Visit note: drinks-kiosk operator, with interest from several training colleges

They want a desktop six-axis robot arm to move cups and small goods behind the counter. With the colleges we expect 2,400 a year. The kiosk chain runs the machines itself and pays for every repair. Its technicians want to change worn parts and wiring on site with hand tools.

**The work**
- 3 kg payload including gripper, centred up to 50 mm in front of the tool face
- 540 mm reach from the shoulder axis to the wrist centre
- Every axis at 120°/s or faster; at least 310° of swing about the base
- Return to a taught point within 0.2 mm

**The place**
- The foot must fit a 250 mm square of counter. Four M8 threads are already there, on a 190 mm circle.
- No room for a control cabinet, and no cables outside the arm for customers to catch
- Splashes and daily wiping: IP54
- Under 25 kg, so that one person can swap an arm
- 110 or 220 V mains, rated 360 W

**What it connects to**
- Their grippers bolt to eight M4 threads on a 63 mm circle.
- The kiosk has a two-channel emergency stop and Ethernet. The gripper needs 24 V, three inputs and three outputs.
- If the power fails, a loaded arm must not sink onto whoever is cleaning under it.

**Money and our shop**
They will pay about €6,000, so our factory cost should stay near €3,000. We are a light-alloy foundry with a machine shop. We have no pressure die-casting machine, and assembly is by hand with simple fixtures.

## Design

## What 3 kg at full stretch asks of six joints

The load's centre can lie 540 + 93 + 50 = 683 mm from the shoulder axis J2. The load alone gives 3 × 9.81 × 0.683 = 20 N m. The links' own weight brings this to an estimated 54 N m. J1 carries no weight on a level counter. It has to turn about 2.9 kg m² up to 145°/s in 0.2 s: 2.9 × 2.53 / 0.2 = 37 N m.

The motor column is rated power at 3,000 rpm times the ratio, less about 30 % for losses. The joint's rating is the lesser of motor and reducer.

| Axis | Needs, N m | Motor gives | Joint rated / peak | Speed, °/s |
|---|---|---|---|---|
| J1 | 37, ramping | 44 | 44 / 107 | 145 |
| J2 | 54 | 71 | 62 / 120 | 133 |
| J3 | 24 | 28 | 28 / 70 | 140 |
| J4 | 4.9 | 11 | 5.4 / 19 | 172 |
| J5 | 4.9 | 11 | 5.4 / 19 | 172 |
| J6 | 1.5, load 50 mm off axis | 9 | 5.4 / 16 | 210 |

J2's motor turns at 133 × 160 / 6 = 3,550 rpm at full speed. That is above its rated 3,000 and below its 4,000 peak.

## Choices that shape the arm

| Question | Option | Result |
|---|---|---|
| Gears | Planetary, 3 arc-minutes of play | 633 × 0.00087 = 0.55 mm at the tool face: out |
| | **Strain wave** | No tooth play to speak of; short, with the output bearing built in |
| J2 drive | Motor in line with the reducer | Ends 59 + 10 + 104 = 173 mm from the arm's middle |
| | **Motor beside it, on a belt** | All within 92.5 mm, cover included |
| Links | Milled from solid | The upper arm starts as a 17 kg block: too dear |
| | Sand cast | Right for a few hundred a year |
| | **Gravity die cast** | The dies are shared by 2,400 arms a year, and sand cores can form the hollows |

J2, J3 and J5 therefore become forks. The driven link sits between two cheeks, with the reducer in the left one and a ball bearing on a hollow stub in the right. At J2 the rollers and that bearing are 68 mm apart, so the 96 N m of a hit on J1's end stop becomes a pair of 1.4 kN forces. The bearing floats 0.4 mm along its stub, so only the reducer's rollers locate the link sideways.

J1, J4 and J6 keep their motors in line, where the links have the length. J1 and J4 have hollow shafts for the wiring.

At J2's 120 N m peak, each of the eight M5 output screws needs 120 / (8 × 0.016 × 0.15) = 6.3 kN of clamp, which class 12.9 gives. A dowel clocks the link.

## Ten castings and what the dies want

Six links and four cover patterns are cast in A356. Link walls are about 5 mm and cover walls 3.5 mm, which helps keep the arm under 25 kg. Most outer faces have 1.1° of draft or more, and machined faces mostly carry 2 mm of stock.

A sand core can shift, so the cheeks' inner faces are milled where the link sweeps past. The 1.5 mm gap on each side then doesn't depend on the core. Deep at the forks' roots the faces stay as cast.

| Pieces | Material | Process |
|---|---|---|
| Links, covers | Aluminium A356 | Gravity die cast, machined, painted |
| Motor adapters, input caps | Aluminium 6061-T6 | Turned, drilled |
| Input shafts | 42CrMo4 | Turned, journals ground |
| Hollow stubs | Aluminium 7075-T6 | Turned |
| Tool flange | Stainless 303 | Turned, polished |
| Motor plates | Steel S235 | Laser cut |
| Panel, carrier, bottom plate, wiper track | Aluminium 5052-H32 | Laser cut; carrier bent |
| Heat bridge | Aluminium 6063-T6 | Extruded, sawn, drilled |
| Cable sleeves / bushes / guides | Stainless 304 / brass / acetal | Sawn tube / turned / turned |
| Wipers, stop block | NBR | Moulded |
| Cover, panel and bottom gaskets | Foam | Die cut |

Motors with built-in drives and encoders, reducers, belts, bearings, power supply and connectors are bought. J4, J5 and J6 share one reducer size. J2 and J3 share input shaft, stub and support bearing.

## A controller inside the foot

The base barrel holds the J1 motor, with the control board on one side and a 300 W supply on the other. The supply loses 26 W at full load. An extruded bridge leads this into the casting at about 0.9 K/W, a rise of 23 K over the casting, and no fan opens the housing to splashes. The casting's own rise over the room, with the J1 motor's heat in it, has still to be worked out against the supply's limit.

The motors' ratings add up to 650 W. The motion planner has to stretch the ramps to stay within 300 W, or 450 W for three seconds.

## Wires through moving joints

Eight wires run from the board to the J2 motor and on from motor to motor, and a ninth feeds the brakes as far as J3. They pass J1 and J4 on the axis, inside sleeves of 13 and 10 mm bore, and cross the forks through the hollow stubs. Belts lie under the left covers and wiring under the right.

J1 would wring the wires if it ran on. Near each end of its travel a pin in the shoulder pushes a rubber block along a trough, and the block meets the trough's end at 177.6°. Stopping 9.4 J takes about 1.5 kN. At the drive's peak of 1.7 kN, acting 9 mm from the seat, the 12 mm pin sees 1,700 × 9 / 170 = 90 MPa.

## Power cuts and the stop button

Brakes on all six axes would cost four more, and three of those turn out to be needed, at J4 to J6. The model has only the two that carry the arm:
- J2: 0.7 × 160 = 112 N m against 54
- J3: 0.4 × 100 × 25/20 = 50 N m against 24

By their ratings both stay below the reducers' peaks of 120 and 70 N m. J2's has only 7 % in hand, so its brake must be ordered with an upper limit of 120 / 160 = 0.75 N m. On a stop the drives ramp down in 0.2 s and set the brakes. Two relays then cut motor power and the drives' enable lines.

## Building and mending it

1. Build the J1 drive on the bench and set it in the base with its screws slack. Run the motor slowly, so that the rigid wave generator centres itself, and tighten them. Add wiper, stop block and shoulder.
2. Set the upper arm in the shoulder fork. Fit reducer, input shaft, stub and belt motor. Repeat for the elbow.
3. Fit the J4 drive, centred in the same way, and the forearm. Set the wrist in its fork with reducer, input shaft, stub and belt motor as at J2, then add the J6 drive and tool flange. Pass each harness length as its links go on.
4. Fit the electrics from below and the connector panel from outside. Test, store the zero positions, run in, and close the six covers.

For a new belt, a technician props up the arm, takes off one cover with four M3 screws, slackens the motor plate and slides the belt off the plain pulley. With the new belt on, the axis needs its zero stored again, at J3 and J5 with a gauge pin under the right cover.

The wipers at J1 and J4 wear too. Behind a full wall and a 1 mm seam, a new one would need the arm taken apart. Outside each ring the seat is therefore turned down to a 1.5 mm sill, which leaves the seam 3.5 mm high. The ring's foot with the lip folded over it takes 2.2 + 1 = 3.2 mm. The technician cuts the old ring and pulls it out, cuts the new one once, aslant, pushes it in over the sill, and glues it down and end to end.

## Check against the brief

| Target | Verdict |
|---|---|
| 3 kg, 50 mm out | Met by the ratings; J4 and J5 have only 10 % in hand |
| 540 mm reach | Met in round figures: 260 + √(278² + 30²) = 539.6 mm |
| 120°/s | Met: slowest axis 133°/s |
| 310° swing | Met: 350° |
| 0.2 mm repeatability | To be tested; encoders sit on the motors and don't see belt stretch |
| 250 mm square, M8 on 190 mm | Met: 215 mm foot, four 9 mm holes |
| No cabinet, no outside cables | Cabinet: met. Cables: met for the arm's own wiring, missed for the gripper, whose lead runs outside the arm from a socket on the base. Its eight wires must run through the arm to a socket on the wrist, leaving a lead over J6 too short to catch on anyone; J6, which turns 360° each way, must be held to what that lead allows, and the wires' fit and life in J4's sleeve have to be tested |
| IP54 | To be tested; the J1 and J4 seams, the covers and the connectors have seals of their own, while the fork joints and J6 rely on those in their bearings and reducers. The cut in a replaced wiper has to be tested against splashes too |
| Under 25 kg | Met by estimate: about 20 kg |
| 110 or 220 V, 360 W | Met continuously at 326 W; peaks of up to 3 s draw more |
| M4 on 63 mm | Met: eight M4 threads on a 63 mm circle |
| Stop, Ethernet, 24 V I/O | Provided; both stop channels to be tested |
| No sinking without power | Met at J2 and J3; missed at J4 to J6, which have no brakes: a loaded wrist sinks slowly against its shorted windings. Each needs a brake of 0.1 N m, which at J4 and J5 holds 0.1 × 100 = 10 N m against 4.9; the brake wire must run on to J6 and be checked for the added current, and room has to be found without moving the tool face out, since J4 and J5 have little torque to spare |
| Worn parts and wiring on site | Met for belts; seam wipers pass on paper, with 3.2 mm of ring for a 3.5 mm seam, and the change has to be tried on a built joint; missed for leads ending at the J4 and J6 motors, which need the arm taken apart at that joint. Elbow and wrist need a sealed hatch over the motor's plugs. For motors, reducers and bearings a change with hand tools isn't shown, and its steps must be worked out |
| 2,400 a year, €3,000 | Not costed, which must be done before release; served by die castings and shared parts, but three more brakes, the belt sensors, the hatches and the gripper's wiring will add to it |

Other trade-offs:
- The brakes act through the belts, so a broken belt at J2 or J3 lets the arm fall. At each belted joint the brake must sit on the reducer's input shaft, where J3's needs 50 / 100 = 0.5 N m, and a sensor there must set it as soon as the belt fails; how far the arm drops first has to be tested, and the left covers may have to grow. The model that follows has neither this nor the changes named in the table; all of them must be made before release.
- J3 reaches its far end of −220° only with the forearm square; otherwise the controller stops it at −208°.
- Only J1 has a mechanical stop. The other axes rely on the controller's limits, so a wrongly stored zero could wring J4's wires or drive links together. This stays open: those axes need stops, or the controller a check of each stored zero.
- With no brake at J1, the arm is for level counters, not walls.

design.py (build123d, millimetres) builds the pieces and their assembly, and ends with product, the parts list, where each made piece names the folder of its shop programs. Its other words: bodies: what moves as one, the first standing still; joins: how the copies of a body hold; joints: a tree, each at 0 in the pose drawn; stops: copies that meet at the end of a range; couples: gears, screws, belts and cables; followers: pushed along until they touch; order: each copy with the way it comes from, and how far; show: about six seconds of the product at work; stands: false if it is held, hung or bolted down; mounted: what a wall, door or bench holds; pushed: stays until it is moved on; yearly: how many are made in a year; spec: the ratings, loads, sizes and flows of such a product; drives: what moves each axis; tools: tool points with their payload; harnesses: wires and cables with their ends, holds and runs, cut to length; tolerances: datums, sizes and fits that matter, by piece. Part 1 of 4:

FILE: design.py
"""Desktop six-axis robot arm: 3 kg payload, 540 mm reach, controller and supply in the base.

Each link is drawn in its own frame: x forward, y to the robot's left, z up, with all axes at zero.
The belts run under the left covers, the harness under the right ones.
"""
import math
from bisect import bisect
from collections import defaultdict, namedtuple
from dataclasses import dataclass
from functools import cache
from itertools import accumulate

from build123d import *


# ---------------------------------------------------------------- axes
SHOULDER_HEIGHT = 332
UPPER_ARM = 260
ELBOW_OFFSET = 30
FOREARM = 278
TOOL_FACE = 93
POSE = {"J1": 0, "J2": -14, "J3": 40, "J4": -6, "J5": -4, "J6": 13}
TRAVEL = {"J1": (-175, 175), "J2": (-110, 110), "J3": (-220, 40), "J4": (-185, 185), "J5": (-125, 125), "J6": (-360, 360)}
SPEED = {"J1": 145, "J2": 133, "J3": 140, "J4": 172, "J5": 172, "J6": 210}

# ---------------------------------------------------------------- castings
WALL = 5
COVER_WALL = 3.5
STOCK, SKIM = 2, 1.7  # on machined faces, and on seats in thin walls
DRAFT = math.tan(math.radians(1.1))  # it also widens the straight barrel toward the foot
POCKET_DRAFT = math.tan(math.radians(2))
CORE_SHIFT = 3  # room between a raw cored face and what is fitted beside it
FORK_GAP = 1.5  # between a cheek's milled inner face and the link's milled hub
GASKET_T, GASKET_GAP = 0.8, 0.5  # self-adhesive closed-cell foam, free and squeezed
WIPER_R = {"J1": 80, "J4": 41.5}  # seats of the lip rings in the seams of the rolling joints
WIPER_H, WIPER_FOOT, WIPER_BEND = 5, (2.5, 2.2), 0.4  # fitted height, section of the foot, and how far the lip is bent
WIPER_SILL = 1.5  # height of the seat's outer wall; a cut ring passes over it with the joint assembled
CROWN_POWER = 2.5  # fullness of the covers' section: 2 is an ellipse
BOSS_R = 5  # round the cover screws
COVER_NOTCH, COVER_SEAT = 7.5, 3.5
COVER_SPIGOT_D, COVER_PILOT, COVER_PLAY = 6, 0.8, 0.2  # round each screw a spigot enters the cheek; it locates cover and gasket, and sets the squeeze
COVER_STOCK = GASKET_GAP + COVER_PILOT + SKIM

FOOT_D, FOOT_T = 215, 12
FOOT_PCD, FOOT_HOLE, FOOT_DOWEL, DOWEL_ANGLE = 190, 9, 6, 57
BARREL_R, BASE_TOP, J1_GAP = 83, 168, 1
PAD_X, PAD_W, PAD_TOP, PAD_R, PAD_BLEND = -86.5, 80, 71, 14, 2

TRACK_Z = BASE_TOP + J1_GAP
TRACK_D, TRACK_T, TRACK_PCD, TRACK_PLAY = 164, 1, 90, 0.3  # the disc under the shoulder on which the J1 wiper runs; the covers' feet clear it
SKIRT_Z = TRACK_Z + TRACK_T
COVER_FOOT = SKIRT_Z + TRACK_PLAY
SKIRT_RISE, SKIRT_POWER, SKIRT_BLEND = 92, 2.5, 16
SADDLE_Z = 251  # floor of the shoulder's fork
SADDLE_RAW_Z = 263  # below this the cheeks stay as cast
SADDLE_PAD_D, SADDLE_PAD_H = 74, 2  # the round pad on it
SADDLE_BROW, SADDLE_FALL = (-48, -13), 25  # behind, the floor rounds off into the dome: from where in the middle and beside the cheeks, and how steeply
SHOULDER_R, WAIST_R, WAIST_Z, HEM_R = 59.5, 49.2, 264, 50.8
SHOULDER_SLOT, SHOULDER_RIM, SHOULDER_CROWN = 44, 64, 28

ARM_TOP_R = 54
ARM_LOBE = (-24, 114.5, 47.5)  # x, z and radius of the cheeks' lower end
ARM_FRONT_R, ARM_BACK_R, ARM_BLEND = 190, 430, 4.5
ARM_SLOT, ARM_RIM, ARM_CROWN = 46, 65, 27
ARM_RAW_Z = 194  # below this the cheeks stay as cast
WEB_CROWN = (-22.5, 138, 46.3)  # x, z and radius of the round in which the web ends between the cheeks
WEB_FRONT_R, WEB_BACK_R = 215, 400
WEB_BROW_R = 600  # the crown's front is domed: this is its radius in the middle
CRADLE_R = 46.5  # the crown's back is hollowed for the elbow's neck folded right back
CRADLE_LIP, CRADLE_HEEL = (6, 14), (7, 24)  # radii of that hollow's upper and lower edge, in the middle and at the sides
CROWN_POCKET = (-6, 157, 16)  # cores out each cheek beside the crown
DISH_DEPTH, DISH_Z, DISH_REACH, DISH_W = 14, 70, 34, 86  # the web's back is dished for the shoulder's dome

NECK_R, NECK_X, J4_GAP = 44.5, 101, 1
ELBOW_R = 54
# x, half width, underside, top, fullness above and below
ELBOW_ROWS = [(-54, 38, -7, 8, 4, 4), (-50, 41, -21, 24, 5, 6), (-40, 43, -36, 41, 4.5, 8), (-22, 43.5, -49, 56, 3.6, 9), (0, 43.5, -54, 66, 3, 9),
              (25, 43.5, -50, 72, 2.5, 7), (45, 43.5, -39, 74.5, 2.25, 4.5), (62, 43.8, -25, 75.5, 2.1, 2.8), (78, 44.2, -16.5, 75.5, 2.05, 2.2),
              (95, NECK_R, -14.5, 74.5, 2, 2), (NECK_X + STOCK, NECK_R, -14.5, 74.5, 2, 2)]

FORE_R, FORE_LOBE_X, FORE_BLEND = 46.5, 182, 11
FORE_SLOT, FORE_RIM, FORE_CROWN = 42.5, 58, 20
FORE_NOSE_X, FORE_EDGE_R = 215, 2

RING_D, RING_X, RING_T = 82, 55, 8
WRIST_ROWS = [(-43, 27, -6, 6, 3, 3), (-40, 33, -16, 16, 3.2, 3.2), (-32, 38, -29, 29, 3.5, 3.5), (-18, 40, -39, 39, 3.5, 3.5), (0, 40, -43, 43, 3.3, 3.3),
              (22, 40, -43, 43, 2.7, 2.7), (40, 40.4, -42, 42, 2.2, 2.2), (52, 40.8, -41, 41, 2, 2), (RING_X + STOCK, 40.8, -41, 41, 2, 2)]
FLANGE_D, FLANGE_PCD, FLANGE_HOLES, FLANGE_M, FLANGE_SINK = 75, 63, 8, 4, 4.8

COVER_SCREWS = {
    "shoulder": [(52, SHOULDER_HEIGHT - 1), (-52, SHOULDER_HEIGHT - 1), (42, 177.5), (-42, 177.5)],
    "arm": [(-37, 289), (36.5, 229.5), (16.5, 111), (-65, 111)],
    "forearm": [(x, z) for x in (FORE_LOBE_X - 2, FOREARM + 1) for z in (40, -40)],
}
NOTCH_ANGLES = {"shoulder": (0, 180, 0, 180), "arm": (142, -40, 0, 180), "forearm": (90, -90, 90, -90)}  # the way each screw's notch runs out, above forward

# ---------------------------------------------------------------- drives
# Cup-type strain wave units with a crossed-roller output bearing. z runs from the input face to the output face.
# wave_z: where the wave generator starts, where its hub starts, and where that ends
Gear = namedtuple("Gear", "size flange_d flange_t body_d length pcd bolts m hub_d hub_pcd hub_bolts hub_m hub_wall bore wave_z cup_z cap_t key_l grams")
SIZE_20 = Gear(20, 93, 8, 72, 38, 82, 12, 4, 50, 32, 8, 5, 7, 14, (7, 14, 21), 26, 3, 8, 980)
SIZE_17 = Gear(17, 79, 7, 63, 32, 71, 8, 4, 42, 27, 8, 4, 6, 10, (7, 14, 21), 23, 3, 8, 680)
SIZE_14 = Gear(14, 70, 6, 55, 23, 63, 8, 3, 36, 24, 10, 3, 6, 11, (5, 8.5, 15), 16, 3, 6, 360)
SPLINE_PLAY = 0.4  # circular spline's bore over the flexspline
PILOT_PLAY = 0.03  # off the diameter of a spigot
PRESS, SMALL_PRESS = 0.01, 0.004  # interference of the support bearings' outer rings, and of the inner rings on 8 k5 shafts; shoulders take the thrust
SMALL_SLIP = 0.01  # the input bearings' outer rings slide in their H7 seats
SLIP, FLOAT = 0.02, 0.4  # play of a support bearing on its stub, across and along, so that only the reducer's rollers locate the link
STUB_PLAY = 0.3  # off a stub's pilot: the bearing centres the stub, and its screws then clamp it there
HUB_PILOT = 2  # depth of the output's register in the driven link
# The hollow shafts of J1 and J4 carry rigid wave generators, and the spigot between adapter and reducer has more play than the pilots' offsets add up to:
# the motor is run slowly with the flange screws slack, so that the cam centres the two on each other, and the screws are then tightened crosswise.
CENTRING_PLAY, RIGID_PLAY, OLDHAM_PLAY = 0.15, 0.006, 0.02  # off that spigot, and in the bores of both kinds of wave generator
# J1's end stop guards the harness. From 150 degrees a pin in the shoulder pushes a rubber block along a trough in the base, whose end it meets at 177.6.
# At about 120 N/mm the block takes the 9.4 J of a full-speed run in 13 mm and 1.5 kN; the drive's peak gives 1.7 kN: 90 MPa in the pin, 50 at its seat.
STOP_R, STOP_PIN, STOP_PIN_SEAT, STOP_BOSS = 64, (12, 35), 19, 24
STOP_PIN_PRESS = 0.02  # off the seat's diameter: the pin hangs by this fit alone, in a casting that runs warm
TROUGH_W, TROUGH_DEPTH, TROUGH_CORNER = 24, 12, 6.5
BLOCK_ANGLE, TROUGH_ANGLE, KERB_ANGLE = 25, 53, 60  # each way from the rear
BLOCK_H, BLOCK_PLAY = 29, 0.4
GAUGE_D = 3  # a gauge pin through the right cheek into the link sets the zero of J3 and J5

# Integrated servos: motor, multi-turn absolute encoder and 48 V CAN drive in one case. z = 0 is the flange.
Frame = namedtuple("Frame", "side corner_d pilot_d pcd m flange_t socket_y plate_t slot_x slot_y plug")
FRAME_60 = Frame(60, 78, 50, 70, 4, 6, 19, 4, 37, 20, "Micro-Fit 2x2")
FRAME_40 = Frame(40, 52, 30, 46, 3, 5, 13.5, 3, 27, 9, "Nano-Fit 2x2")
Servo = namedtuple("Servo", "name frame watts length shaft_d shaft_l bore brake grams")  # brake: N m
# A brake holds twice its load, and stays under the reducer's peak if it has to stop a move: 112 N m at J2, 50 at J3.
SERVO = {
    "J1": Servo("J1 servo", FRAME_60, 200, 78, 19, 31, 15, 0, 950),
    "J2": Servo("J2 servo", FRAME_60, 200, 104, 11, 27, 0, 0.7, 1350),
    "J3": Servo("J3 servo", FRAME_40, 100, 106, 8, 25, 0, 0.4, 680),
    "J4": Servo("J4 servo", FRAME_40, 50, 70, 15, 22, 12, 0, 380),
    "J5": Servo("J5 servo", FRAME_40, 50, 70, 8, 24, 0, 0, 400),
    "J6": Servo("J6 servo", FRAME_40, 50, 70, 8, 24, 0, 0, 400),
}
MOTOR_PILOT_H, TIE_SCREW_R = 2.5, 15
SHAFT_PLAY, BUSH_L = 0.05, 2.6
KEYS = {8: (2, 1.2), 11: (4, 2.5)}  # DIN 6885 A, by shaft: the key's side, and its depth in the shaft
KEY_INSET, KEY_PLAY, SET_SCREW_L = 1.5, 0.2, 3
SHAFT_FLAT, FLAT_L = 0.5, 7  # the hollow shafts are too thin for a key, and have two flats
STOP_LIP = 0.5  # in a wave generator's hub; it rests on the end of the motor's shaft
SLEEVE_WALL, GUIDE_WALL, GUIDE_FLARE, GUIDE_PRESS = 0.5, 2.5, 2.5, 0.08
SIGNAL_PLUG, SOCKET_PITCH = "JST GH 5", 9
SOCKETS = {"Micro-Fit 2x2": (7.2, 7.2, 6.2), "Nano-Fit 2x2": (6.3, 6.8, 6.2), SIGNAL_PLUG: (7.8, 4.5, 3.2), "JST GH 4": (6.5, 4.5, 3.2), "PicoBlade 4": (6.6, 3.5, 3)}
ADAPTER_T, SPIGOT_D = 10, 56

Bearing = namedtuple("Bearing", "code bore outside width")
B688, B698, B6805, B6807 = Bearing(688, 8, 16, 5), Bearing(698, 8, 19, 6), Bearing(6805, 25, 37, 7), Bearing(6807, 35, 47, 7)
CAP_SEAT, CAP_RIB = 7, 0.9  # how far the input bearings reach out of the reducer; the rib between them takes the wave generator's thrust both ways
SPACER = (8.1, 10, 1)  # between their inner rings, and thicker than the rib, so that pressing them home preloads nothing
Seal = namedtuple("Seal", "bore outside width")
SHAFT_SEAL = {"J1": Seal(19, 27, 4), "J4": Seal(15, 21, 3), "J6": Seal(8, 15, 3)}  # keep the reducers' grease off the motors
SLEEVE_SEAL = {"J1": Seal(14, 20, 3), "J4": Seal(11, 17, 3)}  # and out of their hollow shafts
O_CORD, O_GROOVE = 1.5, 2.1
BELT_PITCH, BELT_T, PITCH_LINE = 3, 1.3, 0.38  # HTD 3M
PULLEY_HUB, PULLEY_FLANGE, BELT_PLAY = 0.5, 1, 0.6
TENSION = 1.5  # travel of the motor plates each way
PLATE_60, PLATE_60_R, PLATE_40_D = (86, 60), 9, 68
STUB_FLANGE = 3
CLEARANCE = {3: 3.4, 4: 4.5, 5: 5.5}
PITCH = {3: 0.5, 4: 0.7, 5: 0.8}
REAM_STOCK = 0.2
FLIP = Rot(180, 0, 0)
ON_FLOOR, HANGING = (Align.CENTER, Align.CENTER, Align.MIN), (Align.CENTER, Align.CENTER, Align.MAX)


def left(x, y, z, toward=0):
    """A place that faces the robot's left, with its x axis at that angle above forward."""
    return Plane((x, y, z), (math.cos(math.radians(toward)), 0, math.sin(math.radians(toward))), (0, 1, 0)).location


def ahead(x, z=0):
    """A place that faces forward."""
    return Pos(x, 0, z) * Rot(0, 90, 0)


def ring_of(at, pcd, count, start=0):
    return [at * Rot(0, 0, start + 360 * k / count) * Pos(pcd / 2, 0) for k in range(count)]


def flange_bolts(gear, at):
    return ring_of(at, gear.pcd, gear.bolts, 22.5 if gear.bolts == 8 else 0)


def cap_bolts(gear, at):
    """The two flange screws that hold a belt-driven reducer by themselves, and the rest, which also hold its cap."""
    bolts = flange_bolts(gear, at)
    return bolts[::gear.bolts // 2], [bolt for k, bolt in enumerate(bolts) if k % (gear.bolts // 2)]


def hub_bolts(gear, at):
    return ring_of(at, gear.hub_pcd, gear.hub_bolts)


def hub_dowel(gear, at):
    """Between two output screws, and of their size; `at` looks out of the reducer."""
    return at * Rot(0, 0, 180 / gear.hub_bolts) * Pos(gear.hub_d / 2 - gear.hub_m, 0)


def grips(shaft_d):
    """Where a hub's set screws bear: one on the key of a solid shaft, two on the flats of a hollow one."""
    if shaft_d in KEYS:
        side, depth = KEYS[shaft_d]
        return [ahead(shaft_d / 2 - depth + side)]
    return [Rot(0, 0, turn) * ahead(shaft_d / 2 - SHAFT_FLAT) for turn in (0, 90)]


def pulley_r(teeth):
    return teeth * BELT_PITCH / math.tau - PITCH_LINE


@dataclass(frozen=True)
class Fork:
    """A belt-driven joint between two cheeks, in the frame of the link that carries them."""
    name: str
    gear: Gear
    centre: tuple
    toward: float  # direction of the motor
    turn: float  # of the motor about its own axis
    slot: float  # inner face of a cheek
    seat: float  # under the reducer's flange and the stub's
    motor_seat: float
    rim: float
    teeth: tuple  # motor, reducer
    belt: int
    belt_w: int
    input_bearing: Bearing
    idle_bearing: Bearing
    gauge_r: float
    cover: str

    @property
    def frame(self):
        return SERVO[self.name].frame

    @property
    def span(self):
        return (self.belt - BELT_PITCH * sum(self.teeth) / 2) / 2

    @property
    def hub(self):
        return self.slot - FORK_GAP

    @property
    def output(self):
        return self.seat + self.gear.flange_t - self.gear.length

    def axis(self, y):
        return left(self.centre[0], y, self.centre[1], self.toward)

    def motor(self, y):
        return self.axis(y) * Pos(self.span, 0) * Rot(0, 0, self.turn)

    def plate_bolts(self, y):
        return [self.motor(y) * Pos(i * self.frame.slot_x, k * self.frame.slot_y) for i in (1, -1) for k in (1, -1)]

    def tie_foot(self, y):
        """Beside the motor in the right cheek; x points to where the harness comes through."""
        return self.motor(-y) * Pos(self.frame.slot_x, self.frame.slot_y) * Rot(0, 0, -90)

    def stub_bolts(self, y):
        return ring_of(self.axis(-y) * FLIP, stub_pcd(self.idle_bearing), 4)

    def gauge(self, y, centre=None):
        """The hole for the gauge pin, opposite the motor on the right side."""
        x, z = centre or self.centre
        return left(x, -y, z, self.toward) * Pos(-self.gauge_r, 0) * FLIP


def stub_pilot(bearing):
    return bearing.outside + 1


def stub_pcd(bearing):
    return bearing.outside + 10


J2 = Fork("J2", SIZE_20, (0, SHOULDER_HEIGHT), -90, -90, SHOULDER_SLOT, 51, 51, SHOULDER_RIM, (25, 25), 315, 9, B698, B6807, 0, "shoulder")
J3 = Fork("J3", SIZE_17, (0, UPPER_ARM), -98.2, 45, ARM_SLOT, 53, 53, ARM_RIM, (20, 25), 381, 9, B698, B6807, 37, "arm")
J5 = Fork("J5", SIZE_14, (FOREARM, 0), 180, 45, FORE_SLOT, 48, 46, FORE_RIM, (20, 20), 264, 6, B688, B6805, 31.5, "forearm")
FORKS = {fork.name: fork for fork in (J2, J3, J5)}
GEAR = {"J1": SIZE_20, "J2": J2.gear, "J3": J3.gear, "J4": SIZE_14, "J5": J5.gear, "J6": SIZE_14}
RATIO = {"J1": 100, "J2": 160, "J3": 100, "J4": 100, "J5": 100, "J6": 80}
TORQUE = {"J1": (44, 107), "J2": (62, 120), "J3": (28, 70), "J4": (5.4, 19), "J5": (5.4, 19), "J6": (5.4, 16)}  # rated and peak N m, the lesser of reducer and motor
PAYLOAD = 3  # kg, with its centre up to 50 mm off the tool face: at full reach J2 then holds 54 N m, J4 and J5 4.9

DECK_Z, DECK_T, DECK_SEAT, DECK_DRILL = 130, 9, 150, 50
BARREL_WALL, CHAMBER_R = 4.5, 78.5
J1_INPUT = DECK_Z - SIZE_20.flange_t
J1_OUTPUT = J1_INPUT + SIZE_20.length
SKIRT_BOSS_R = 35
J4_SEAT = 86
J4_INPUT = J4_SEAT + RING_T
J4_OUTPUT = J4_INPUT + SIZE_14.length
J6_INPUT = RING_X + RING_T
J6_OUTPUT = J6_INPUT + SIZE_14.length
SPOT_D = {20: 42, 17: 36, 14: 32}  # under the output screws, by reducer size
FLANGE_CBORE = 3.5

# ---------------------------------------------------------------- electrics in the base
BOTTOM_D, BOTTOM_T, BOTTOM_RECESS, BOTTOM_REBATE, BOTTOM_PCD, BOTTOM_SCREWS = 184, 3, 3.2, 170, 175, 6
PANEL_W, PANEL_H, PANEL_T, PANEL_Z, PANEL_R = 72, 50, 1.5, 41.5, 6
PANEL_WINDOW, PANEL_REBATE = (61, 37, 7), (69, 45, 14)  # plate and panel seat on metal, with their gaskets in rebates
PANEL_SCREWS = [(i * 31.5, k * 20.5) for i in (1, -1) for k in (1, -1)]
INLET, INLET_D, INLET_FLANGE, INLET_SCREWS = (17, 0), 23.6, (26, 31, 3.5), [(9.5, -12), (-9.5, 12)]  # D-size flange, behind the panel
INLET_FLANGE_T, INLET_INSERT_D, INLET_THREAD = 6, 4.4, 4.5
MAINS_SWITCH, SWITCH_BODY, SWITCH_BEZEL = (-6.5, 8), (19, 12.7), (21, 15)
FLAT_SEAL_T, FLAT_SEAL_GAP = 1, 0.8  # the rubber gaskets of inlet and switch, free and squeezed
PanelSocket = namedtuple("PanelSocket", "at d pitch poles")
PANEL_SOCKETS = {"Stop socket": PanelSocket((-6.5, -11.5), 9, 0.6, 9), "IO socket": PanelSocket((-23.5, 10.5), 8, 0.5, 8), "Network socket": PanelSocket((-23.5, -10.5), 8, 0.5, 4)}
SOCKET_FLAT, SOCKET_CORD, SOCKET_GROOVE, SOCKET_NUT_T = 0.6, 1, (1.3, 0.8), 2
INLET_DEPTH, SWITCH_DEPTH, SOCKET_DEPTH = 22, 11, 12
INLET_TABS, SWITCH_TABS = [(-7, 2), (0, 6), (7, 2)], 7
SERVER_X, SERVER_SIZE, SERVER_HOLES, SERVER_PLUGS = 41.5, (18, 40, 7.5), (16, -8), ("JST GH 4", "PicoBlade 4")  # serial port, Ethernet
PILLAR_H, PILLAR_X, PILLAR_Y = 25, 18, 66
CARRIER_Y, CARRIER_T, CARRIER_W, CARRIER_H, CARRIER_FOOT, CARRIER_TOE = 31, 2, 106, 61, 41.5, 48
CARRIER_TOP = DECK_Z - PILLAR_H
BRIDGE_W, BRIDGE_MITRE, BRIDGE_LEG, BRIDGE_T = 111, 40, 4, 7
BRIDGE_BOTTOM, BRIDGE_WEB, BRIDGE_RISER, BRIDGE_TOE = 46, 100, 48.5, 71  # z of the leg's end and the web's underside; y of the riser and the foot's end
MOUNT_Z, MOUNT_HOLES = 73, [(i * 95.25 / 2, k * 44.45 / 2) for i in (1, -1) for k in (1, -1)]  # holes of the 4 x 2 inch supply format; the board shares them
BOARD_W, BOARD_TOP, BOARD_BOTTOM, BOARD_T, STANDOFF_L = 122, 29, -39, 1.6, 8
# braking resistor, supply, power and signal of the arm, power and signal of the J1 servo, network, stop, inputs and outputs
BOARD_SOCKET_X = {"J7": -55.5, "J1": -37, "J2": -23, "J8": -11.5, "J3": 0, "J9": 11.5, "J4": 22.5, "J5": 36.5, "J10": 52.5}
SUPPLY_SIZE, SUPPLY_HEADER_X = (101.6, 50.8, 25.4), 38
EARTH_STUDS = [(-56, 24.5), (62, -27)]  # for the mains earth, and for the bus's earth core; a driver reaches both from below with everything fitted
RESISTOR, RESISTOR_SIZE, RESISTOR_FLANGE, RESISTOR_PITCH, RESISTOR_POLES = (61, 0), (25, 38, 12), 2, 30.2, 12.6  # SOT-227
CLINCH_D, CARRIER_TIES = 4.2, [(49, 0), (-49, 0)]
CARRIER_HOLES = [*MOUNT_HOLES, *CARRIER_TIES, *((SERVER_X, -v) for v in SERVER_HOLES)]  # across and down
TIE_T, TIE_W, TIE_FOOT, TIE_TONGUE, TIE_BAR_L, TIE_NECK = 1, 8, 12.6, 16, 26, 4
TIE_MOUNT, TIE_MOUNT_FLOOR = (13, 8, 7), 1.5
PANEL_AT = Plane((PAD_X, 0, PANEL_Z), (0, -1, 0), (-1, 0, 0)).location


# ================================================================ sculpting tools
def path(corners):
    """Edges in the XY plane through corners (x, y) or (x, y, radius)."""
    points, edges = [Vector(*c[:2]) for c in corners], []
    here = points[0]
    for before, corner, after, given in zip(points, points[1:], points[2:] + [None], corners[1:]):
        start = end = corner
        if len(given) > 2:
            a, b = (before - corner).normalized(), (after - corner).normalized()
            half = math.radians(a.get_angle(b)) / 2
            start, end = (corner + way * (given[2] / math.tan(half)) for way in (a, b))
        edges.append(Edge.make_line(here, start))
        if len(given) > 2:
            edges.append(Edge.make_three_point_arc(start, corner + (a + b).normalized() * (given[2] / math.sin(half) - given[2]), end))
        here = end
    return edges


def bridge(a, b, radius):
    """The circle of this radius (negative: hollow) that leads on from circle a to circle b."""
    ra, rb, span = abs(radius - a[2]), abs(radius - b[2]), math.dist(a[:2], b[:2])
    turn = math.atan2(b[1] - a[1], b[0] - a[0]) + math.copysign(math.acos((ra**2 + span**2 - rb**2) / (2 * ra * span)), radius)
    return a[0] + ra * math.cos(turn), a[1] + ra * math.sin(turn), radius


def bends(circles):
    """For a band laid anticlockwise round circles (x, z, r): each circle, the next one, and the angles at which the band meets and leaves it."""
    pairs = list(zip(circles, circles[1:] + circles[:1]))
    leave = [math.atan2(b[1] - a[1], b[0] - a[0]) - math.acos(round((a[2] - b[2]) / math.dist(a[:2], b[:2]), 10)) for a, b in pairs]
    return [(a, b, start, start + (end - start) % math.copysign(math.tau, a[2])) for (a, b), start, end in zip(pairs, leave[-1:] + leave, leave)]


def on_circle(circle, angle, y=0, inset=0):
    return Vector(circle[0] + (circle[2] - inset) * math.cos(angle), y, circle[1] + (circle[2] - inset) * math.sin(angle))


def on_band(circles, station, y=0, inset=0):
    """A point of that band. The whole part of a station counts the circles, and the rest runs along that circle's arc."""
    circle, _, start, end = bends(circles)[int(station) % len(circles)]
    return on_circle(circle, start + (end - start) * (station % 1), y, inset)


def outline(circles, y=0, inset=0):
    """The face inside that band, across y."""
    edges = []
    for a, b, start, end in bends(circles):
        edges.append(Edge.make_three_point_arc(*(on_circle(a, t, y, inset) for t in (start, (start + end) / 2, end))))
        if (on_circle(a, end) - on_circle(b, end)).length > 0.01:
            edges.append(Edge.make_line(on_circle(a, end, y, inset), on_circle(b, end, y, inset)))
    return Face(Wire(edges))


def rimmed(circles, profile):
    """A solid whose edge has the profile (inset, y) all round the band."""
    faces = [outline(circles, p.Y, p.X) for p in (profile[0] @ 0, profile[-1] @ 1)]
    for a, b, start, end in bends(circles):
        first, last = (Plane(on_circle(a, t), (-math.cos(t), 0, -math.sin(t)), (math.sin(t), 0, -math.cos(t))) for t in (start, end))
        axis, run = Axis((a[0], 0, a[1]), (0, -a[2], 0)), on_circle(b, end) - on_circle(a, end)
        for edge in profile:
            faces.append(Face.revolve(first * edge, abs(math.degrees(end - start)), axis))
            if run.length > 0.01:
                faces.append(Face.extrude(last * edge, run))
    return Solid(Shell(faces)).fix()


def quadrant(width, height, power, count):
    """Evenly spaced points on a quarter of a full ellipse, from (width, 0) to (0, height)."""
    fine = [(width * math.sin(math.pi * (400 - k) / 800) ** (2 / power), height * math.sin(math.pi * k / 800) ** (2 / power)) for k in range(401)]
    run = [0, *accumulate(map(math.dist, fine, fine[1:]))]
    points = []
    for along in (run[-1] * k / count for k in range(count)):
        i = bisect(run, along) - 1
        points.append(tuple(a + (b - a) * (along - run[i]) / (run[i + 1] - run[i]) for a, b in zip(fine[i], fine[i + 1])))
    return points + [fine[-1]]


def curve(points, start=None, end=None):
    """A spline through evenly spaced points, leaving and arriving in the given directions."""
    points = [Vector(p) for p in points]
    ways = start and [Vector(start).normalized() * (points[1] - points[0]).length, Vector(end).normalized() * (points[-1] - points[-2]).length]
    return Edge.make_spline(points, ways, parameters=list(range(len(points))), scale=False)


def eased(rows, count=26):
    """Rows at even steps, on curves that pass through the given rows without overshooting them."""
    steps = [math.hypot(b[0] - a[0], max(abs(v - u) for u, v in zip(a[1:4], b[1:4]))) for a, b in zip(rows, rows[1:])]
    rates = [[(v - u) / h for u, v in zip(a, b)] for a, b, h in zip(rows, rows[1:], steps)]
    slopes = [rates[0], *([2 * p * q / (p + q) if p * q > 0 else 0 for p, q in zip(a, b)] for a, b in zip(rates, rates[1:])), rates[-1]]
    run = [0, *accumulate(steps)]
    for along in (run[-1] * i / (count - 1) for i in range(count)):
        k = min(bisect(run, along), len(steps)) - 1
        t, h = (along - run[k]) / steps[k], steps[k]
        yield [(1 + 2 * t) * (1 - t) ** 2 * a + t * (1 - t) ** 2 * h * p + t * t * (3 - 2 * t) * b + t * t * (t - 1) * h * q
               for a, b, p, q in zip(rows[k], rows[k + 1], slopes[k], slopes[k + 1])]


def lofted(rows):
    """A smooth solid along x through rows of (x, half width, underside, top, fullness above, fullness below)."""
    wires, sections = [], list(eased(rows))
    for (x, half, low, high, above, below), beside in zip(sections, sections[1:2] + sections):
        mid, rise = (low + high) / 2, (high - low) / 2
        draft = DRAFT * math.hypot(1, (rise - (beside[3] - beside[2]) / 2) / (x - beside[0]))
        side = [(y, mid - z) for y, z in quadrant(half, rise, below, 9)[:0:-1]] + [(y, mid + z) for y, z in quadrant(half, rise, above, 9)]
        side = [(y, z - (z - mid) / rise * y * draft) for y, z in side]
        wires.append(Wire([curve([(x, way * y, z) for y, z in side[::way]], (0, way, way * draft), (0, -way, way * draft)) for way in (1, -1)]))
    return end_draft(end_draft(Solid.make_loft(wires), (rows[0][0] + 0.1, 0, 0), (1, 0, 0)), (rows[-1][0] - 0.1, 0, 0), (-1, 0, 0))


def end_draft(solid, end, inward):
    """Leans a square end both ways from the parting at y = 0."""
    for side in (1, -1):
        solid = solid.split(Plane(end, z_dir=Vector(inward) - Vector(0, side * DRAFT, 0)))
    return solid


def blend(start, leaving, end, arriving):
    """A smooth turn outboard from one point to another, with its direction at each."""
    reach, across = 0.38 * (end - start).length, 0.5 * ARM_BLEND
    first, second = (way * min(reach, most / max(way.Y, 0.01)) for way, most in ((leaving, end.Y - start.Y - across), (arriving, across)))
    return Edge.make_bezier(start, start + first, end - second, end)


def skinned(rib, first, last):
    """The faces lofted through ribs at even steps from the first stations to the last."""
    return Shell.make_loft([Wire(rib(*(a + (b - a) * k / 10 for a, b in zip(first, last)))) for k in range(11)]).faces()


def peg(x, z, radius, y0, y1, draft=POCKET_DRAFT):
    """A drafted round along y, with that radius at y0 and narrower at y1."""
    return Solid.make_cone(radius, radius - abs(y1 - y0) * draft, abs(y1 - y0), Plane((x, y0, z), (0.6, 0, 0.8), (0, y1 - y0, 0)))


def spun(corners, plane=Plane.XY):
    """A solid of revolution about the plane's normal, from corners (radius, height) or (radius, height, fillet)."""
    return Solid.revolve(Plane.XZ * Face(Wire(path([*corners, corners[0]]))), 360, Axis.Z).transform_shape(plane.reverse_transform)


def sector(radius, width, angle, corner):
    """A part of a ring in the XY plane, that far to each side of x, with round corners."""
    outer, inner = (Rot(0, 0, -angle) * Edge.make_circle(radius + side * width / 2, start_angle=0, end_angle=2 * angle) for side in (1, -1))
    face = Face(Wire([outer, Edge.make_line(outer @ 1, inner @ 1), inner, Edge.make_line(inner @ 0, outer @ 0)]))
    return face.fillet_2d(corner, face.vertices())


def both_sides(solid):
    return [solid, solid.mirror(Plane.XZ)]


# ================================================================ outer forms, as cast
ARM_TOP = (0, UPPER_ARM, ARM_TOP_R)
ARM_HUB = (0, 0, SHOULDER_R + 0.5)
ARM_CHEEK = [ARM_LOBE, bridge(ARM_LOBE, ARM_TOP, -ARM_FRONT_R), ARM_TOP, bridge(ARM_TOP, ARM_LOBE, ARM_BACK_R)]
WEB_FRONT, WEB_BACK = bridge(ARM_HUB, WEB_CROWN, -WEB_FRONT_R), bridge(WEB_CROWN, ARM_HUB, WEB_BACK_R)
ARM_WEB = [ARM_HUB, WEB_FRONT, WEB_CROWN, WEB_BACK]
# Where the patches of the arm's skin meet: stations on the web's sections and on its side outline, then on the cheek round its lobe and round its top.
WEB_RIBS = [(0, 0), (0.4, 0.4), (0.7, 0.7), (1, 1), (1.6, 1.6), (2, 2), (2.75, 2.2), (3, 2.28), (4, 2.46), (5, 2.92), (6, 3.17), (6.24, 3.38), (7, 4)]
CHEEK_RIBS = [(0.18, 0.55, 0.82), (1.39, 2, 2.3, 2.65, 3, 3.73)]
WEB_LEVELS = (0, 11, 21, 30, 37)
FORE_CHEEK = [(FORE_LOBE_X, 0, FORE_R), (FOREARM, 0, FORE_R)]


def shoulder_depth(y, z):
    """How far the shoulder reaches forward below J2: the round skirt blended into the waisted cheeks."""
    skirt_r = BARREL_R * max(1 - (max(z - SKIRT_Z, 0) / SKIRT_RISE) ** SKIRT_POWER, 0) ** (1 / SKIRT_POWER)
    skirt = math.sqrt(max(skirt_r**2 - y**2, 0))
    flare, hem = max(z - WAIST_Z, 0) / (SHOULDER_HEIGHT - WAIST_Z), max(WAIST_Z - z, 0) / (WAIST_Z - SKIRT_Z)
    cheek = WAIST_R + (SHOULDER_R - WAIST_R) * flare**2 * (2 - flare**2) + (HEM_R - WAIST_R) * hem**2 + (SHOULDER_RIM - abs(y)) * POCKET_DRAFT
    blend = min(0.1 + max(z - SKIRT_Z, 0) / 5, SKIRT_BLEND)
    return max(skirt, cheek) + max(blend - abs(skirt - cheek), 0) ** 2 / (4 * blend)


def shoulder_outline(y, inset=0, bottom=SKIRT_Z - STOCK - 1, at=None):
    """The shoulder's section across y, laid at another y if `at` is given."""
    at, radius = y if at is None else at, shoulder_depth(y, SHOULDER_HEIGHT) - inset
    front = [(shoulder_depth(y, z) - inset, z) for z in (bottom + (SHOULDER_HEIGHT - bottom) * k / 28 for k in range(28))]
    front += [(radius * math.cos(t), SHOULDER_HEIGHT + radius * math.sin(t)) for t in (math.pi * k / 32 for k in range(17))]
    arch = curve([(x, at, z) for x, z in front] + [(-x, at, z) for x, z in front[-2::-1]])
    return Wire([arch, Edge.make_line(arch @ 1, arch @ 0)])


def shoulder_slot():
    far, sections = 100, []
    for y, brow in ((-SHOULDER_SLOT, SADDLE_BROW[1]), (0, SADDLE_BROW[0]), (SHOULDER_SLOT, SADDLE_BROW[1])):
        floor = [(brow - far, SADDLE_Z - far * math.tan(math.radians(SADDLE_FALL))), (brow, SADDLE_Z, 20), (far, SADDLE_Z)]
        sections.append(Plane.XZ.offset(y) * Wire(path([*floor, (far, 2 * SADDLE_Z), (brow - far, 2 * SADDLE_Z), floor[0]])))
    with BuildPart() as slot:
        add(Solid.make_loft(sections))
        fillet([e for e in slot.edges() if abs(e.center().Y) > 1 and e.center().Z < SADDLE_Z + 1], 5)
    return slot.part


@cache
def shoulder_form():
    side = SHOULDER_RIM + STOCK
    with BuildPart() as form:
        add(end_draft(Solid.make_loft([shoulder_outline(side * k / 18) for k in range(-18, 19)]), (0, 0, SKIRT_Z - STOCK - 0.8), (0, 0, 1)))
        add(shoulder_slot(), mode=Mode.SUBTRACT)
        fillet([e for e in form.faces().filter_by(GeomType.BSPLINE).sort_by(SortBy.AREA)[-1].edges() if abs(e.center().Y) < SHOULDER_SLOT + 1 and e.center().Z > SKIRT_Z], 3)
    return form.part


def shoulder_crown(wall=0):
    """The shoulder cover: a dome round J2 that runs out into the round of the skirt. With a wall, the room under it."""
    rim, bottom = SHOULDER_RIM + GASKET_GAP, SKIRT_Z + (1.3 * wall or -STOCK)
    foot = rim - COVER_STOCK - 1 - wall

    def half_section(z):
        t = (z - SKIRT_Z) / (SHOULDER_HEIGHT - SKIRT_Z)
        t = t * t * (3 - 2 * t)
        half = shoulder_depth(rim, z) - wall * (1.7 - 0.7 * t)
        sweep = 2 * math.atan((BARREL_R - wall - rim) / half)
        radius = half / math.sin(sweep)
        low = [(radius * math.sin(a), radius * (math.cos(a) - math.cos(sweep))) for a in (sweep * (1 - k / 14) for k in range(15))]
        high = quadrant(half, SHOULDER_CROWN - wall, CROWN_POWER, 14)
        lean = sweep + (math.radians(86) - sweep) * t
        arch = curve([(a[0] + (b[0] - a[0]) * t, rim + a[1] + (b[1] - a[1]) * t, z) for a, b in zip(low, high)], (-math.cos(lean), math.sin(lean), 0), (-1, 0, 0))
        return [Edge.make_line((half + (rim - foot) * POCKET_DRAFT, foot, z), arch @ 0), arch]

    wires = []
    for z in (bottom + (SHOULDER_HEIGHT - bottom) * k / 14 for k in range(15)):
        lip, arch = half_section(z)
        wires.append(Wire([lip, arch, arch.mirror(Plane.YZ), lip.mirror(Plane.YZ), Edge.make_line(lip.mirror(Plane.YZ) @ 0, lip @ 0)]))
    centre = Vector(0, foot, SHOULDER_HEIGHT)
    dome = Solid.revolve(Face(Wire([lip, arch, Edge.make_line(arch @ 1, centre), Edge.make_line(centre, lip @ 0)])), 180, Axis(centre, (0, -1, 0)))
    return Solid.make_loft(wires).fuse(dome, tol=1e-3).split(Plane((0, foot - 1, bottom), z_dir=(0, -DRAFT, 1)))


def crown(circles, rim, height, wall=0):
    """A domed cover on that outline, with stock under its rim. With a wall, the room under it."""
    rim, reach, lip = rim + GASKET_GAP, min(abs(c[2]) for c in circles) - 5, COVER_STOCK + 1 + wall
    arch = curve([(reach - u, rim + v) for u, v in quadrant(reach - wall, height - wall, CROWN_POWER, 12)], (POCKET_DRAFT, 1), (1, 0))
    return rimmed(circles, [Edge.make_line((wall - lip * POCKET_DRAFT, rim - lip), arch @ 0), arch])


def web_section(y):
    """The web's band at y: hub, front, brow, then the lip, floor and heel of the cradle, and the back."""
    fold, side, far = math.radians(TRAVEL["J3"][0]), (y / J2.hub) ** 2, 20000
    radius = 1 / (side / WEB_CROWN[2] + (1 - side) / WEB_BROW_R)
    brow = (*(f + (c - f) * (WEB_FRONT_R + radius) / (WEB_FRONT_R + WEB_CROWN[2]) for f, c in zip(WEB_FRONT[:2], WEB_CROWN)), radius)
    depth = ELBOW_OFFSET + math.sqrt(CRADLE_R**2 - y**2) + 0.2 - far
    floor = (NECK_X * math.cos(fold) + depth * math.sin(fold), UPPER_ARM - NECK_X * math.sin(fold) + depth * math.cos(fold), -far)
    lip, heel = (middle + (outer - middle) * side for middle, outer in (CRADLE_LIP, CRADLE_HEEL))
    return [ARM_HUB, WEB_FRONT, brow, bridge(floor, brow, lip), floor, bridge(WEB_BACK, floor, heel), WEB_BACK]


def web_point(station, y):
    p = on_band(web_section(y), station, y, abs(y) * DRAFT)
    dish = math.exp(-abs((p.Z - DISH_Z) / DISH_REACH) ** 3) * (1 - (2 * y / DISH_W) ** 2)
    return p + Vector(DISH_DEPTH * dish * min(max(p.X / -SHOULDER_R, 0), 1) ** 4, 0, 0)


def cheek_foot(p):
    """The nearest point of the cheek's outline, and the way out of it there."""
    foot, beyond = (outline(ARM_CHEEK, p.Y, inset).outer_wire().closest_points(p)[0] for inset in (0, -1))
    return foot, beyond - foot


def heading(outward, step):
    """The way in which the skin runs from web to cheek. The step is -1 where the web stands out by both blends, 1 where the cheek does, and 0 where they are flush."""
    return outward * math.copysign(math.sqrt(1 - (1 - abs(step)) ** 2), step) + Vector(0, 1 - abs(step), 0)


def step_level(step):
    return (J2.hub + ARM_SLOT + step * (ARM_SLOT - J2.hub)) / 2


def web_edge(station):
    """Where the web's blend ends, the way out of the web there, and the step."""
    p = on_band(ARM_WEB, station, 0, J2.hub * DRAFT)
    outward, (foot, normal) = (on_band(ARM_WEB, station) - p).normalized(), cheek_foot(p)
    gap = (foot - p).dot(normal) + (ARM_RIM + STOCK - J2.hub) * DRAFT
    step = gap / (1 + abs(outward.dot(normal))) / ARM_BLEND
    step = step if abs(step) < 0.92 else math.copysign(1, step)
    return p + outward * (ARM_BLEND * step) + Vector(0, step_level(step), 0), outward, step


def web_rib(station, side_station):
    """From the parting out to the end of the web's blend."""
    end, outward, step = web_edge(side_station)
    wall = curve([web_point(station, y) for y in WEB_LEVELS], *(web_point(station, y + 0.1) - web_point(station, y) for y in (0, WEB_LEVELS[-1])))
    return [wall, blend(wall @ 1, wall % 1, end, heading(outward, step))]


def cheek_rib(start, step):
    """From the start of the cheek's blend out to its rim, with the stock."""
    foot, outward = cheek_foot(start)
    wall = Edge.make_line(*(foot + Vector(0, y - foot.Y, 0) + outward * ((ARM_RIM + STOCK - y) * DRAFT) for y in (start.Y + ARM_BLEND, ARM_RIM + STOCK)))
    return [blend(start, heading(outward, step), wall @ 0, wall % 0), wall]


@cache
def upper_arm_form():
    """One skin over web and cheeks, whose blends fade out where the two run flush."""
    def flush_rib(station, side_station):
        return web_rib(station, side_station) + cheek_rib(*web_edge(side_station)[::2])

    def free_rib(station, step):
        start = on_band(ARM_CHEEK, station, step_level(step), ARM_BLEND * step - (ARM_RIM - ARM_SLOT) * DRAFT)
        return cheek_rib(next((tip for tip in tips if (tip - start).length < 2), start), step)

    faces, tips = [], []
    for first, last in zip(WEB_RIBS, WEB_RIBS[1:]):
        flush = abs(web_edge((first[1] + last[1]) / 2)[2]) < 1
        faces += skinned(flush_rib if flush else web_rib, first, last)
        tips += [web_edge(first[1])[0], web_edge(last[1])[0]] * flush
    for stations, step in zip(CHEEK_RIBS, (-1, 1)):
        for first, last in zip(stations, stations[1:]):
            faces += skinned(free_rib, (first, step), (last, step))
    faces += [Face(Wire([e for f in faces for e in f.edges() if all(abs((e @ t).Y - y) < 1e-4 for t in (0, 0.5, 1))])) for y in (J2.hub, ARM_SLOT, ARM_RIM + STOCK)]
    return Solid(Shell(faces + [f.mirror(Plane.XZ) for f in faces])).fix()


@cache
def forearm_form():
    side, root = FORE_RIM + STOCK, NECK_X + J4_GAP - STOCK
    with BuildPart() as form:
        add(rimmed(FORE_CHEEK, path([(-(side + FORE_RIM) * DRAFT, -side), (STOCK * DRAFT, side)])))
        add(Solid.make_cylinder(NECK_R, FORE_LOBE_X - root, Plane((root, 0, 0), (0, -1, 0), (1, 0, 0))))
        fillet(form.edges().filter_by(GeomType.BSPLINE), FORE_BLEND)
        split(bisect_by=Plane.XZ, keep=Keep.BOTTOM)
        with BuildSketch(Plane.XZ):
            nose = path([(FORE_LOBE_X - 40, FORE_R + 12), (FORE_LOBE_X + 12, FORE_R - 2, 25), (FORE_NOSE_X, 14, 6), (FORE_NOSE_X, 0)])
            mouth = path([(FORE_NOSE_X, 0), (2 * FOREARM, 0), (2 * FOREARM, FORE_R + 12), (FORE_LOBE_X - 40, FORE_R + 12)])
            add(Face(Wire(nose + mouth)))
            mirror(about=Plane.XZ)
        extrude(amount=FORE_SLOT, both=True, mode=Mode.SUBTRACT)
        fillet([e for e in form.edges() if abs(e.center().Y - FORE_SLOT) < 0.01 and e.center().X > FORE_NOSE_X + 1], FORE_EDGE_R)
        mirror(about=Plane.XZ)
    return end_draft(form.solid(), (root + 0.1, 0, 0), (1, 0, 0))


# ================================================================ machined features of the castings
# Each lies at a place whose z points out of the metal: a seat or window at its floor, a hole at its mouth.
Seat = namedtuple("Seat", "name at d depth open_d fit island lead", defaults=(0, False, 0, 0))  # open_d: what is already open; fit: bored to size, with a lead-in; lead: another lead-in
Window = namedtuple("Window", "name at width height r depth")
Spot = namedtuple("Spot", "name at d depth")
Holes = namedtuple("Holes", "name places d depth thread reamed sink", defaults=(0, 0, 0))  # thread, reamed: how deep; as deep as the hole if it goes through
Trough = namedtuple("Trough", "name at radius width angle r depth")
Flanks = namedtuple("Flanks", "name at width run depth")  # the inner faces of a fork; x of the place runs toward its mouth
LEAD_IN = 0.5
EDGE_BREAK = 0.25  # the programs take this off the cut edges that a hand meets


def drill_size(holes):
    return round(holes.d - (PITCH[holes.d] if holes.thread else REAM_STOCK if holes.reamed else 0), 1)


def lead_size(seat):
    return seat.lead or LEAD_IN * seat.fit


def cutters(features):
    """The solids that these features take out of a casting."""
    solids = []
    for f in features:
        if isinstance(f, Holes):
            r, pilot, full = f.d / 2, drill_size(f) / 2, f.thread or f.reamed
            blind = [(r, -full), (pilot, -full), (pilot, -f.depth), (0, -f.depth - 0.36 * pilot)]
            hole = spun([(0, STOCK), (r, STOCK), *(blind if 0 < full < f.depth else [(r, -f.depth - 1), (0, -f.depth - 1)])])
            solids += [place * hole for place in f.places]
        elif isinstance(f, Window):
            plan = Face.make_rect(f.width, f.height)
            solids.append(f.at * Solid.extrude(plan.fillet_2d(f.r, plan.vertices()), (0, 0, f.depth + STOCK + 1)))
        elif isinstance(f, Trough):
            solids.append(f.at * Solid.extrude(sector(f.radius, f.width, f.angle, f.r), (0, 0, f.depth + 1)))
        elif isinstance(f, Flanks):
            solids.append(f.at * Pos(0, -f.width / 2) * Solid.make_box(f.run, f.width, f.depth))
        else:
            r, top, core, lead = f.d / 2 + 0.02 * isinstance(f, Spot), f.depth + STOCK + 1, getattr(f, "island", 0) / 2, isinstance(f, Seat) and lead_size(f)
            mouth = [(r, f.depth - lead), (r + lead + 0.1, f.depth + 0.1), (r + lead + 0.1, top)] if lead else [(r, top)]
            solids.append(f.at * spun([(core, 0), (r, 0), *mouth, (core, top)]))
    return solids


def zero_mark(at):
    """An engraved tick on a cast face, running along x of the place."""
    return Window("zero mark", at * Pos(0, 0, -0.6), 8, 1.04, 0.5, 0.6)


def notch(name, at, width, depth):
    """Round at the place, and running out of the piece along its x."""
    return Window(name, at * Pos(0.75 * width, 0), 2.5 * width, width, width / 2 - 0.02, depth)

def keyseat(gear, shaft_d, tip):
    """Near the end of a shaft; `tip` lies on that end and looks outward."""
    side, depth = KEYS[shaft_d]
    return Window("keyseat", tip * ahead(shaft_d / 2 - depth, -KEY_INSET - gear.key_l / 2), gear.key_l, side, side / 2 - 0.02, depth)


def wiper_features(joint, counterface, gap):
    """The rim is turned down to a sill, so that the seat opens outward."""
    d = 2 * WIPER_R[joint]
    return [Seat("wiper sill", counterface * Pos(0, 0, WIPER_SILL - WIPER_H), d + 8, WIPER_H - WIPER_SILL - gap, d - 12),
            Seat("wiper seat", counterface * Pos(0, 0, -WIPER_H), d, WIPER_SILL, d - 12, lead=LEAD_IN)]


def flanks(fork, corner, mouth, up, run, depth):
    return Flanks("inner faces of the cheeks", Plane(corner, mouth, up).location, 2 * fork.slot, run, depth)


def cover_places(fork, side, y):
    return [left(x, side * y, z) * (FLIP if side < 0 else Pos()) for x, z in COVER_SCREWS[fork.cover]]


def cheek_features(fork):
    gear, frame, wall, deep = fork.gear, fork.frame, fork.seat - fork.slot, fork.rim - fork.seat
    pilot, room, plate_deep = stub_pilot(fork.idle_bearing), frame.side + 4, fork.rim - fork.motor_seat
    features = [
        Seat("reducer seat", fork.axis(fork.seat), gear.flange_d + 1.5, deep, gear.body_d - 6),
        Seat("reducer bore", fork.axis(fork.slot - 1), gear.body_d, wall + 1, gear.body_d - 6, True),
        Holes("reducer screws", flange_bolts(gear, fork.axis(fork.seat)), gear.m, wall + STOCK, wall + STOCK),
        Seat("stub seat", fork.axis(-fork.seat) * FLIP, pilot + 20, SKIM, pilot - 6),
        Seat("stub bore", fork.axis(1 - fork.slot) * FLIP, pilot, wall + 1, pilot - 6, True),
        Holes("stub screws", fork.stub_bolts(fork.seat), 3, wall + STOCK, wall + STOCK),
        Holes("motor plate screws", fork.plate_bolts(fork.motor_seat), frame.m, 9, 9),
        Holes("tie angle screw", [fork.tie_foot(fork.motor_seat) * FLIP], 3, 9, 9),
    ]
    for side, face in ((1, Pos()), (-1, FLIP)):
        floor = fork.motor(side * fork.motor_seat) * face
        features += [
            Window("motor seat", floor, PLATE_60[0] + 2, room + 0.6, PLATE_60_R - 0.5, plate_deep) if frame is FRAME_60 else Seat("motor seat", floor, PLATE_40_D + 2 * TENSION, plate_deep, 28),
            Window("motor window", floor * Pos(0, 0, -frame.side / 3), room, room, 6.5, frame.side / 3),
            Holes("cover screws", cover_places(fork, side, fork.rim), 3, 9.5, 8),
            *(Spot("cover pilot", p, COVER_SPIGOT_D + COVER_PLAY, COVER_PILOT) for p in cover_places(fork, side, fork.rim - COVER_PILOT)),
        ]
    if fork.gauge_r:
        features += [Spot("plug seat", fork.gauge(fork.seat), GAUGE_D + 5, SKIM), Holes("gauge hole", [fork.gauge(fork.seat)], GAUGE_D, wall, reamed=wall)]
    return features + [Spot("harness notch", fork.tie_foot(fork.motor_seat - 18) * Pos(TIE_SCREW_R, 0) * FLIP, 14, 18)]


def output_features(joint, at, reach):
    """Where a link is screwed and dowelled to a reducer's output; `at` lies on that face and looks at the reducer."""
    gear = GEAR[joint]
    through = gear.hub_wall + 2
    return [
        Seat("output register", at, gear.hub_d, HUB_PILOT, 0, True),
        Holes("centre hole", [at], gear.bore + 2 * GUIDE_WALL, through, reamed=through * bool(SERVO[joint].bore)),
        Holes("output screws", hub_bolts(gear, at), CLEARANCE[gear.hub_m], through),
        Holes("output dowel", [hub_dowel(gear, at * FLIP) * FLIP], gear.hub_m, through, reamed=through),
        Spot("seat of the output screws", at * Pos(0, 0, -gear.hub_wall) * FLIP, SPOT_D[gear.size], reach),
    ]


def hub_features(fork):
    bearing, at = fork.idle_bearing, lambda y: left(0, y, 0)
    return [
        Seat("reducer recess", at(fork.output + HUB_PILOT), fork.gear.body_d + 2, fork.hub - fork.output - HUB_PILOT),
        Seat("bearing shoulder", at(bearing.width + 5 - fork.hub) * FLIP, bearing.outside - 3.5, bearing.width + 5, bearing.outside - 10),
        Seat("bearing seat", at(bearing.width - fork.hub) * FLIP, bearing.outside - PRESS, bearing.width, bearing.outside - 4, True),
        *output_features(fork.name, at(fork.output), SKIM),
        *[Holes("gauge hole", [fork.gauge(fork.hub, (0, 0))], GAUGE_D, 5, reamed=4)] * bool(fork.gauge_r),
    ]


def adapter_features(at):
    return [Seat("adapter bore", at * Pos(0, 0, -13), SPIGOT_D, 13, SPIGOT_D - 6, True), Holes("reducer screws", flange_bolts(SIZE_14, at), 3, 8.5, 7.2)]


PILLARS, BRIDGE_BOLTS = ([Pos(i * PILLAR_X, k * PILLAR_Y, DECK_Z) for i in (1, -1)] for k in (1, -1))
RESISTOR_BOLTS = ring_of(Pos(*RESISTOR, DECK_Z), RESISTOR_PITCH, 2, 90)
TROUGH = Trough("stop trough", Pos(0, 0, DECK_Z + DECK_T) * Rot(0, 0, 180), STOP_R, TROUGH_W, TROUGH_ANGLE, TROUGH_CORNER, TROUGH_DEPTH)
STOP_PIN_AT = Pos(STOP_R, 0, SKIRT_Z) * FLIP
TRACK_SCREWS = ring_of(Pos(0, 0, SKIRT_Z) * FLIP, TRACK_PCD, 4, 45)
# The cheeks are milled as far in as the link sweeps them, half from each side.
FLANKS = {
    "J2": [flanks(J2, (-side, 0, SADDLE_RAW_Z), (0, 0, 1), (side, 0, 0), 130, 62) for side in (1, -1)],
    "J3": [flanks(J3, (-10 - side, 0, ARM_RAW_Z), (0, 0, 1), (side, 0, 0), 121, 66) for side in (1, -1)],
    "J5": [flanks(J5, (FOREARM - FORE_R, 0, -side), (1, 0, 0), (0, 0, side), 95, 49) for side in (1, -1)],
}
FOOT_HOLES = ring_of(Pos(0, 0, FOOT_T), FOOT_PCD, 4, 45)
FOOT_DOWELS = [FLIP * Rot(0, 0, a) * Pos(FOOT_PCD / 2, 0) for a in (DOWEL_ANGLE, -DOWEL_ANGLE)]
FEATURES = {
    "base": [
        Seat("plate recess", Pos(0, 0, BOTTOM_RECESS) * FLIP, BOTTOM_D + 1, BOTTOM_RECESS, 156),
        Seat("gasket rebate", Pos(0, 0, BOTTOM_RECESS + GASKET_GAP) * FLIP, BOTTOM_REBATE, GASKET_GAP, 156),
        Seat("deck", Pos(0, 0, DECK_Z) * FLIP, DECK_SEAT, 0.5, DECK_DRILL),
        Holes("bottom plate screws", ring_of(Pos(0, 0, BOTTOM_RECESS) * FLIP, BOTTOM_PCD, BOTTOM_SCREWS), 3, 7, 6),
        Seat("reducer bore", Pos(0, 0, DECK_Z - 1), SIZE_20.body_d, DECK_T + 1, DECK_DRILL, True),
        *wiper_features("J1", Pos(0, 0, TRACK_Z), J1_GAP),
        Holes("deck screws", [Pos(0, 0, DECK_T) * p for p in (*flange_bolts(SIZE_20, Pos(0, 0, DECK_Z)), *PILLARS, *BRIDGE_BOLTS, *RESISTOR_BOLTS,
                                                              *(Pos(*stud, DECK_Z) for stud in EARTH_STUDS))], 4, DECK_T, DECK_T),
        TROUGH,
        Holes("bench bolts", ring_of(FLIP, FOOT_PCD, 4, 45), FOOT_HOLE, FOOT_T),
        Holes("bench dowels", FOOT_DOWELS, FOOT_DOWEL, FOOT_T),
        Window("panel recess", PANEL_AT * Pos(0, 0, -PANEL_T), PANEL_W + 0.8, PANEL_H + 0.8, PANEL_R + 0.4, PANEL_T),
        Window("gasket rebate", PANEL_AT * Pos(0, 0, -PANEL_T - GASKET_GAP), *PANEL_REBATE, GASKET_GAP),
        Window("panel window", PANEL_AT * Pos(0, 0, -14), *PANEL_WINDOW, 13),
        Holes("panel screws", [PANEL_AT * Pos(*hole, -PANEL_T) for hole in PANEL_SCREWS], 3, 7, 5.6),
        zero_mark(ahead(BARREL_R, BASE_TOP - 6)),
    ],
    "shoulder": [
        Seat("boss", Pos(0, 0, J1_OUTPUT - HUB_PILOT) * FLIP, 2 * SKIRT_BOSS_R + 8, 1, 10),
        Seat("underside", Pos(0, 0, SKIRT_Z) * FLIP, 2 * BARREL_R + 6, SKIRT_Z - J1_OUTPUT + HUB_PILOT, island=2 * SKIRT_BOSS_R),
        *output_features("J1", Pos(0, 0, J1_OUTPUT) * FLIP, SADDLE_Z + SADDLE_PAD_H - J1_OUTPUT - SIZE_20.hub_wall),
        Holes("stop pin", [STOP_PIN_AT], STOP_PIN[0] - STOP_PIN_PRESS, STOP_PIN_SEAT + 1, reamed=STOP_PIN_SEAT), Holes("track screws", TRACK_SCREWS, 3, WALL, WALL),
        *cheek_features(J2), *FLANKS["J2"], zero_mark(ahead(BARREL_R, SKIRT_Z + 2)),
        zero_mark(Pos(0, SHOULDER_SLOT + 4, 0) * ahead(SHOULDER_R + 0.6, SHOULDER_HEIGHT) * Rot(0, 0, 90)),
    ],
    "upper arm": [*hub_features(J2), *cheek_features(J3), *FLANKS["J3"], zero_mark(Pos(0, J2.hub - 4, 0) * ahead(SHOULDER_R - 0.2) * Rot(0, 0, 90))],
    "elbow": [
        Seat("reducer pocket", ahead(J4_SEAT, ELBOW_OFFSET), SIZE_14.flange_d + 2, NECK_X - J4_SEAT, SPIGOT_D - 6),
        *wiper_features("J4", ahead(NECK_X + J4_GAP, ELBOW_OFFSET), J4_GAP),
        *adapter_features(ahead(J4_SEAT, ELBOW_OFFSET)), *hub_features(J3), zero_mark(left(NECK_X - 5, NECK_R, ELBOW_OFFSET)),
    ],
    "forearm": [
        Seat("reducer recess", ahead(J4_OUTPUT - HUB_PILOT) * FLIP, SIZE_14.flange_d + 4, J4_OUTPUT - HUB_PILOT - NECK_X - J4_GAP),
        *output_features("J4", ahead(J4_OUTPUT) * FLIP, FORE_NOSE_X - J4_OUTPUT - SIZE_14.hub_wall),
        *cheek_features(J5), *FLANKS["J5"], zero_mark(left(NECK_X + J4_GAP + 2, NECK_R, 0)),
    ],
    "wrist": [*adapter_features(ahead(RING_X)), *hub_features(J5)],
}


def cover_features(fork, side=1):
    places = cover_places(fork, side, fork.rim + COVER_SEAT)
    notches = [notch("screw notch", p * Rot(0, 0, -side * angle), COVER_NOTCH - (fork is J5), 17) for p, angle in zip(places, NOTCH_ANGLES[fork.cover])]
    return [*notches, Holes("screw holes", places, CLEARANCE[3], COVER_SEAT + COVER_PILOT)]


# ================================================================ castings: outside, core, finished piece
def flank_stock(fork, form):
    """The stock on the inner faces of both cheeks."""
    inside = max((f for f in form.faces().filter_by(Plane.XZ) if abs(f.center().Y - fork.slot) < 0.01), key=lambda f: f.area)
    first, *more = cutters(FLANKS[fork.name])
    return both_sides((Solid.extrude(inside, (0, -STOCK, 0)) & (first.fuse(*more) if more else first)).solid())
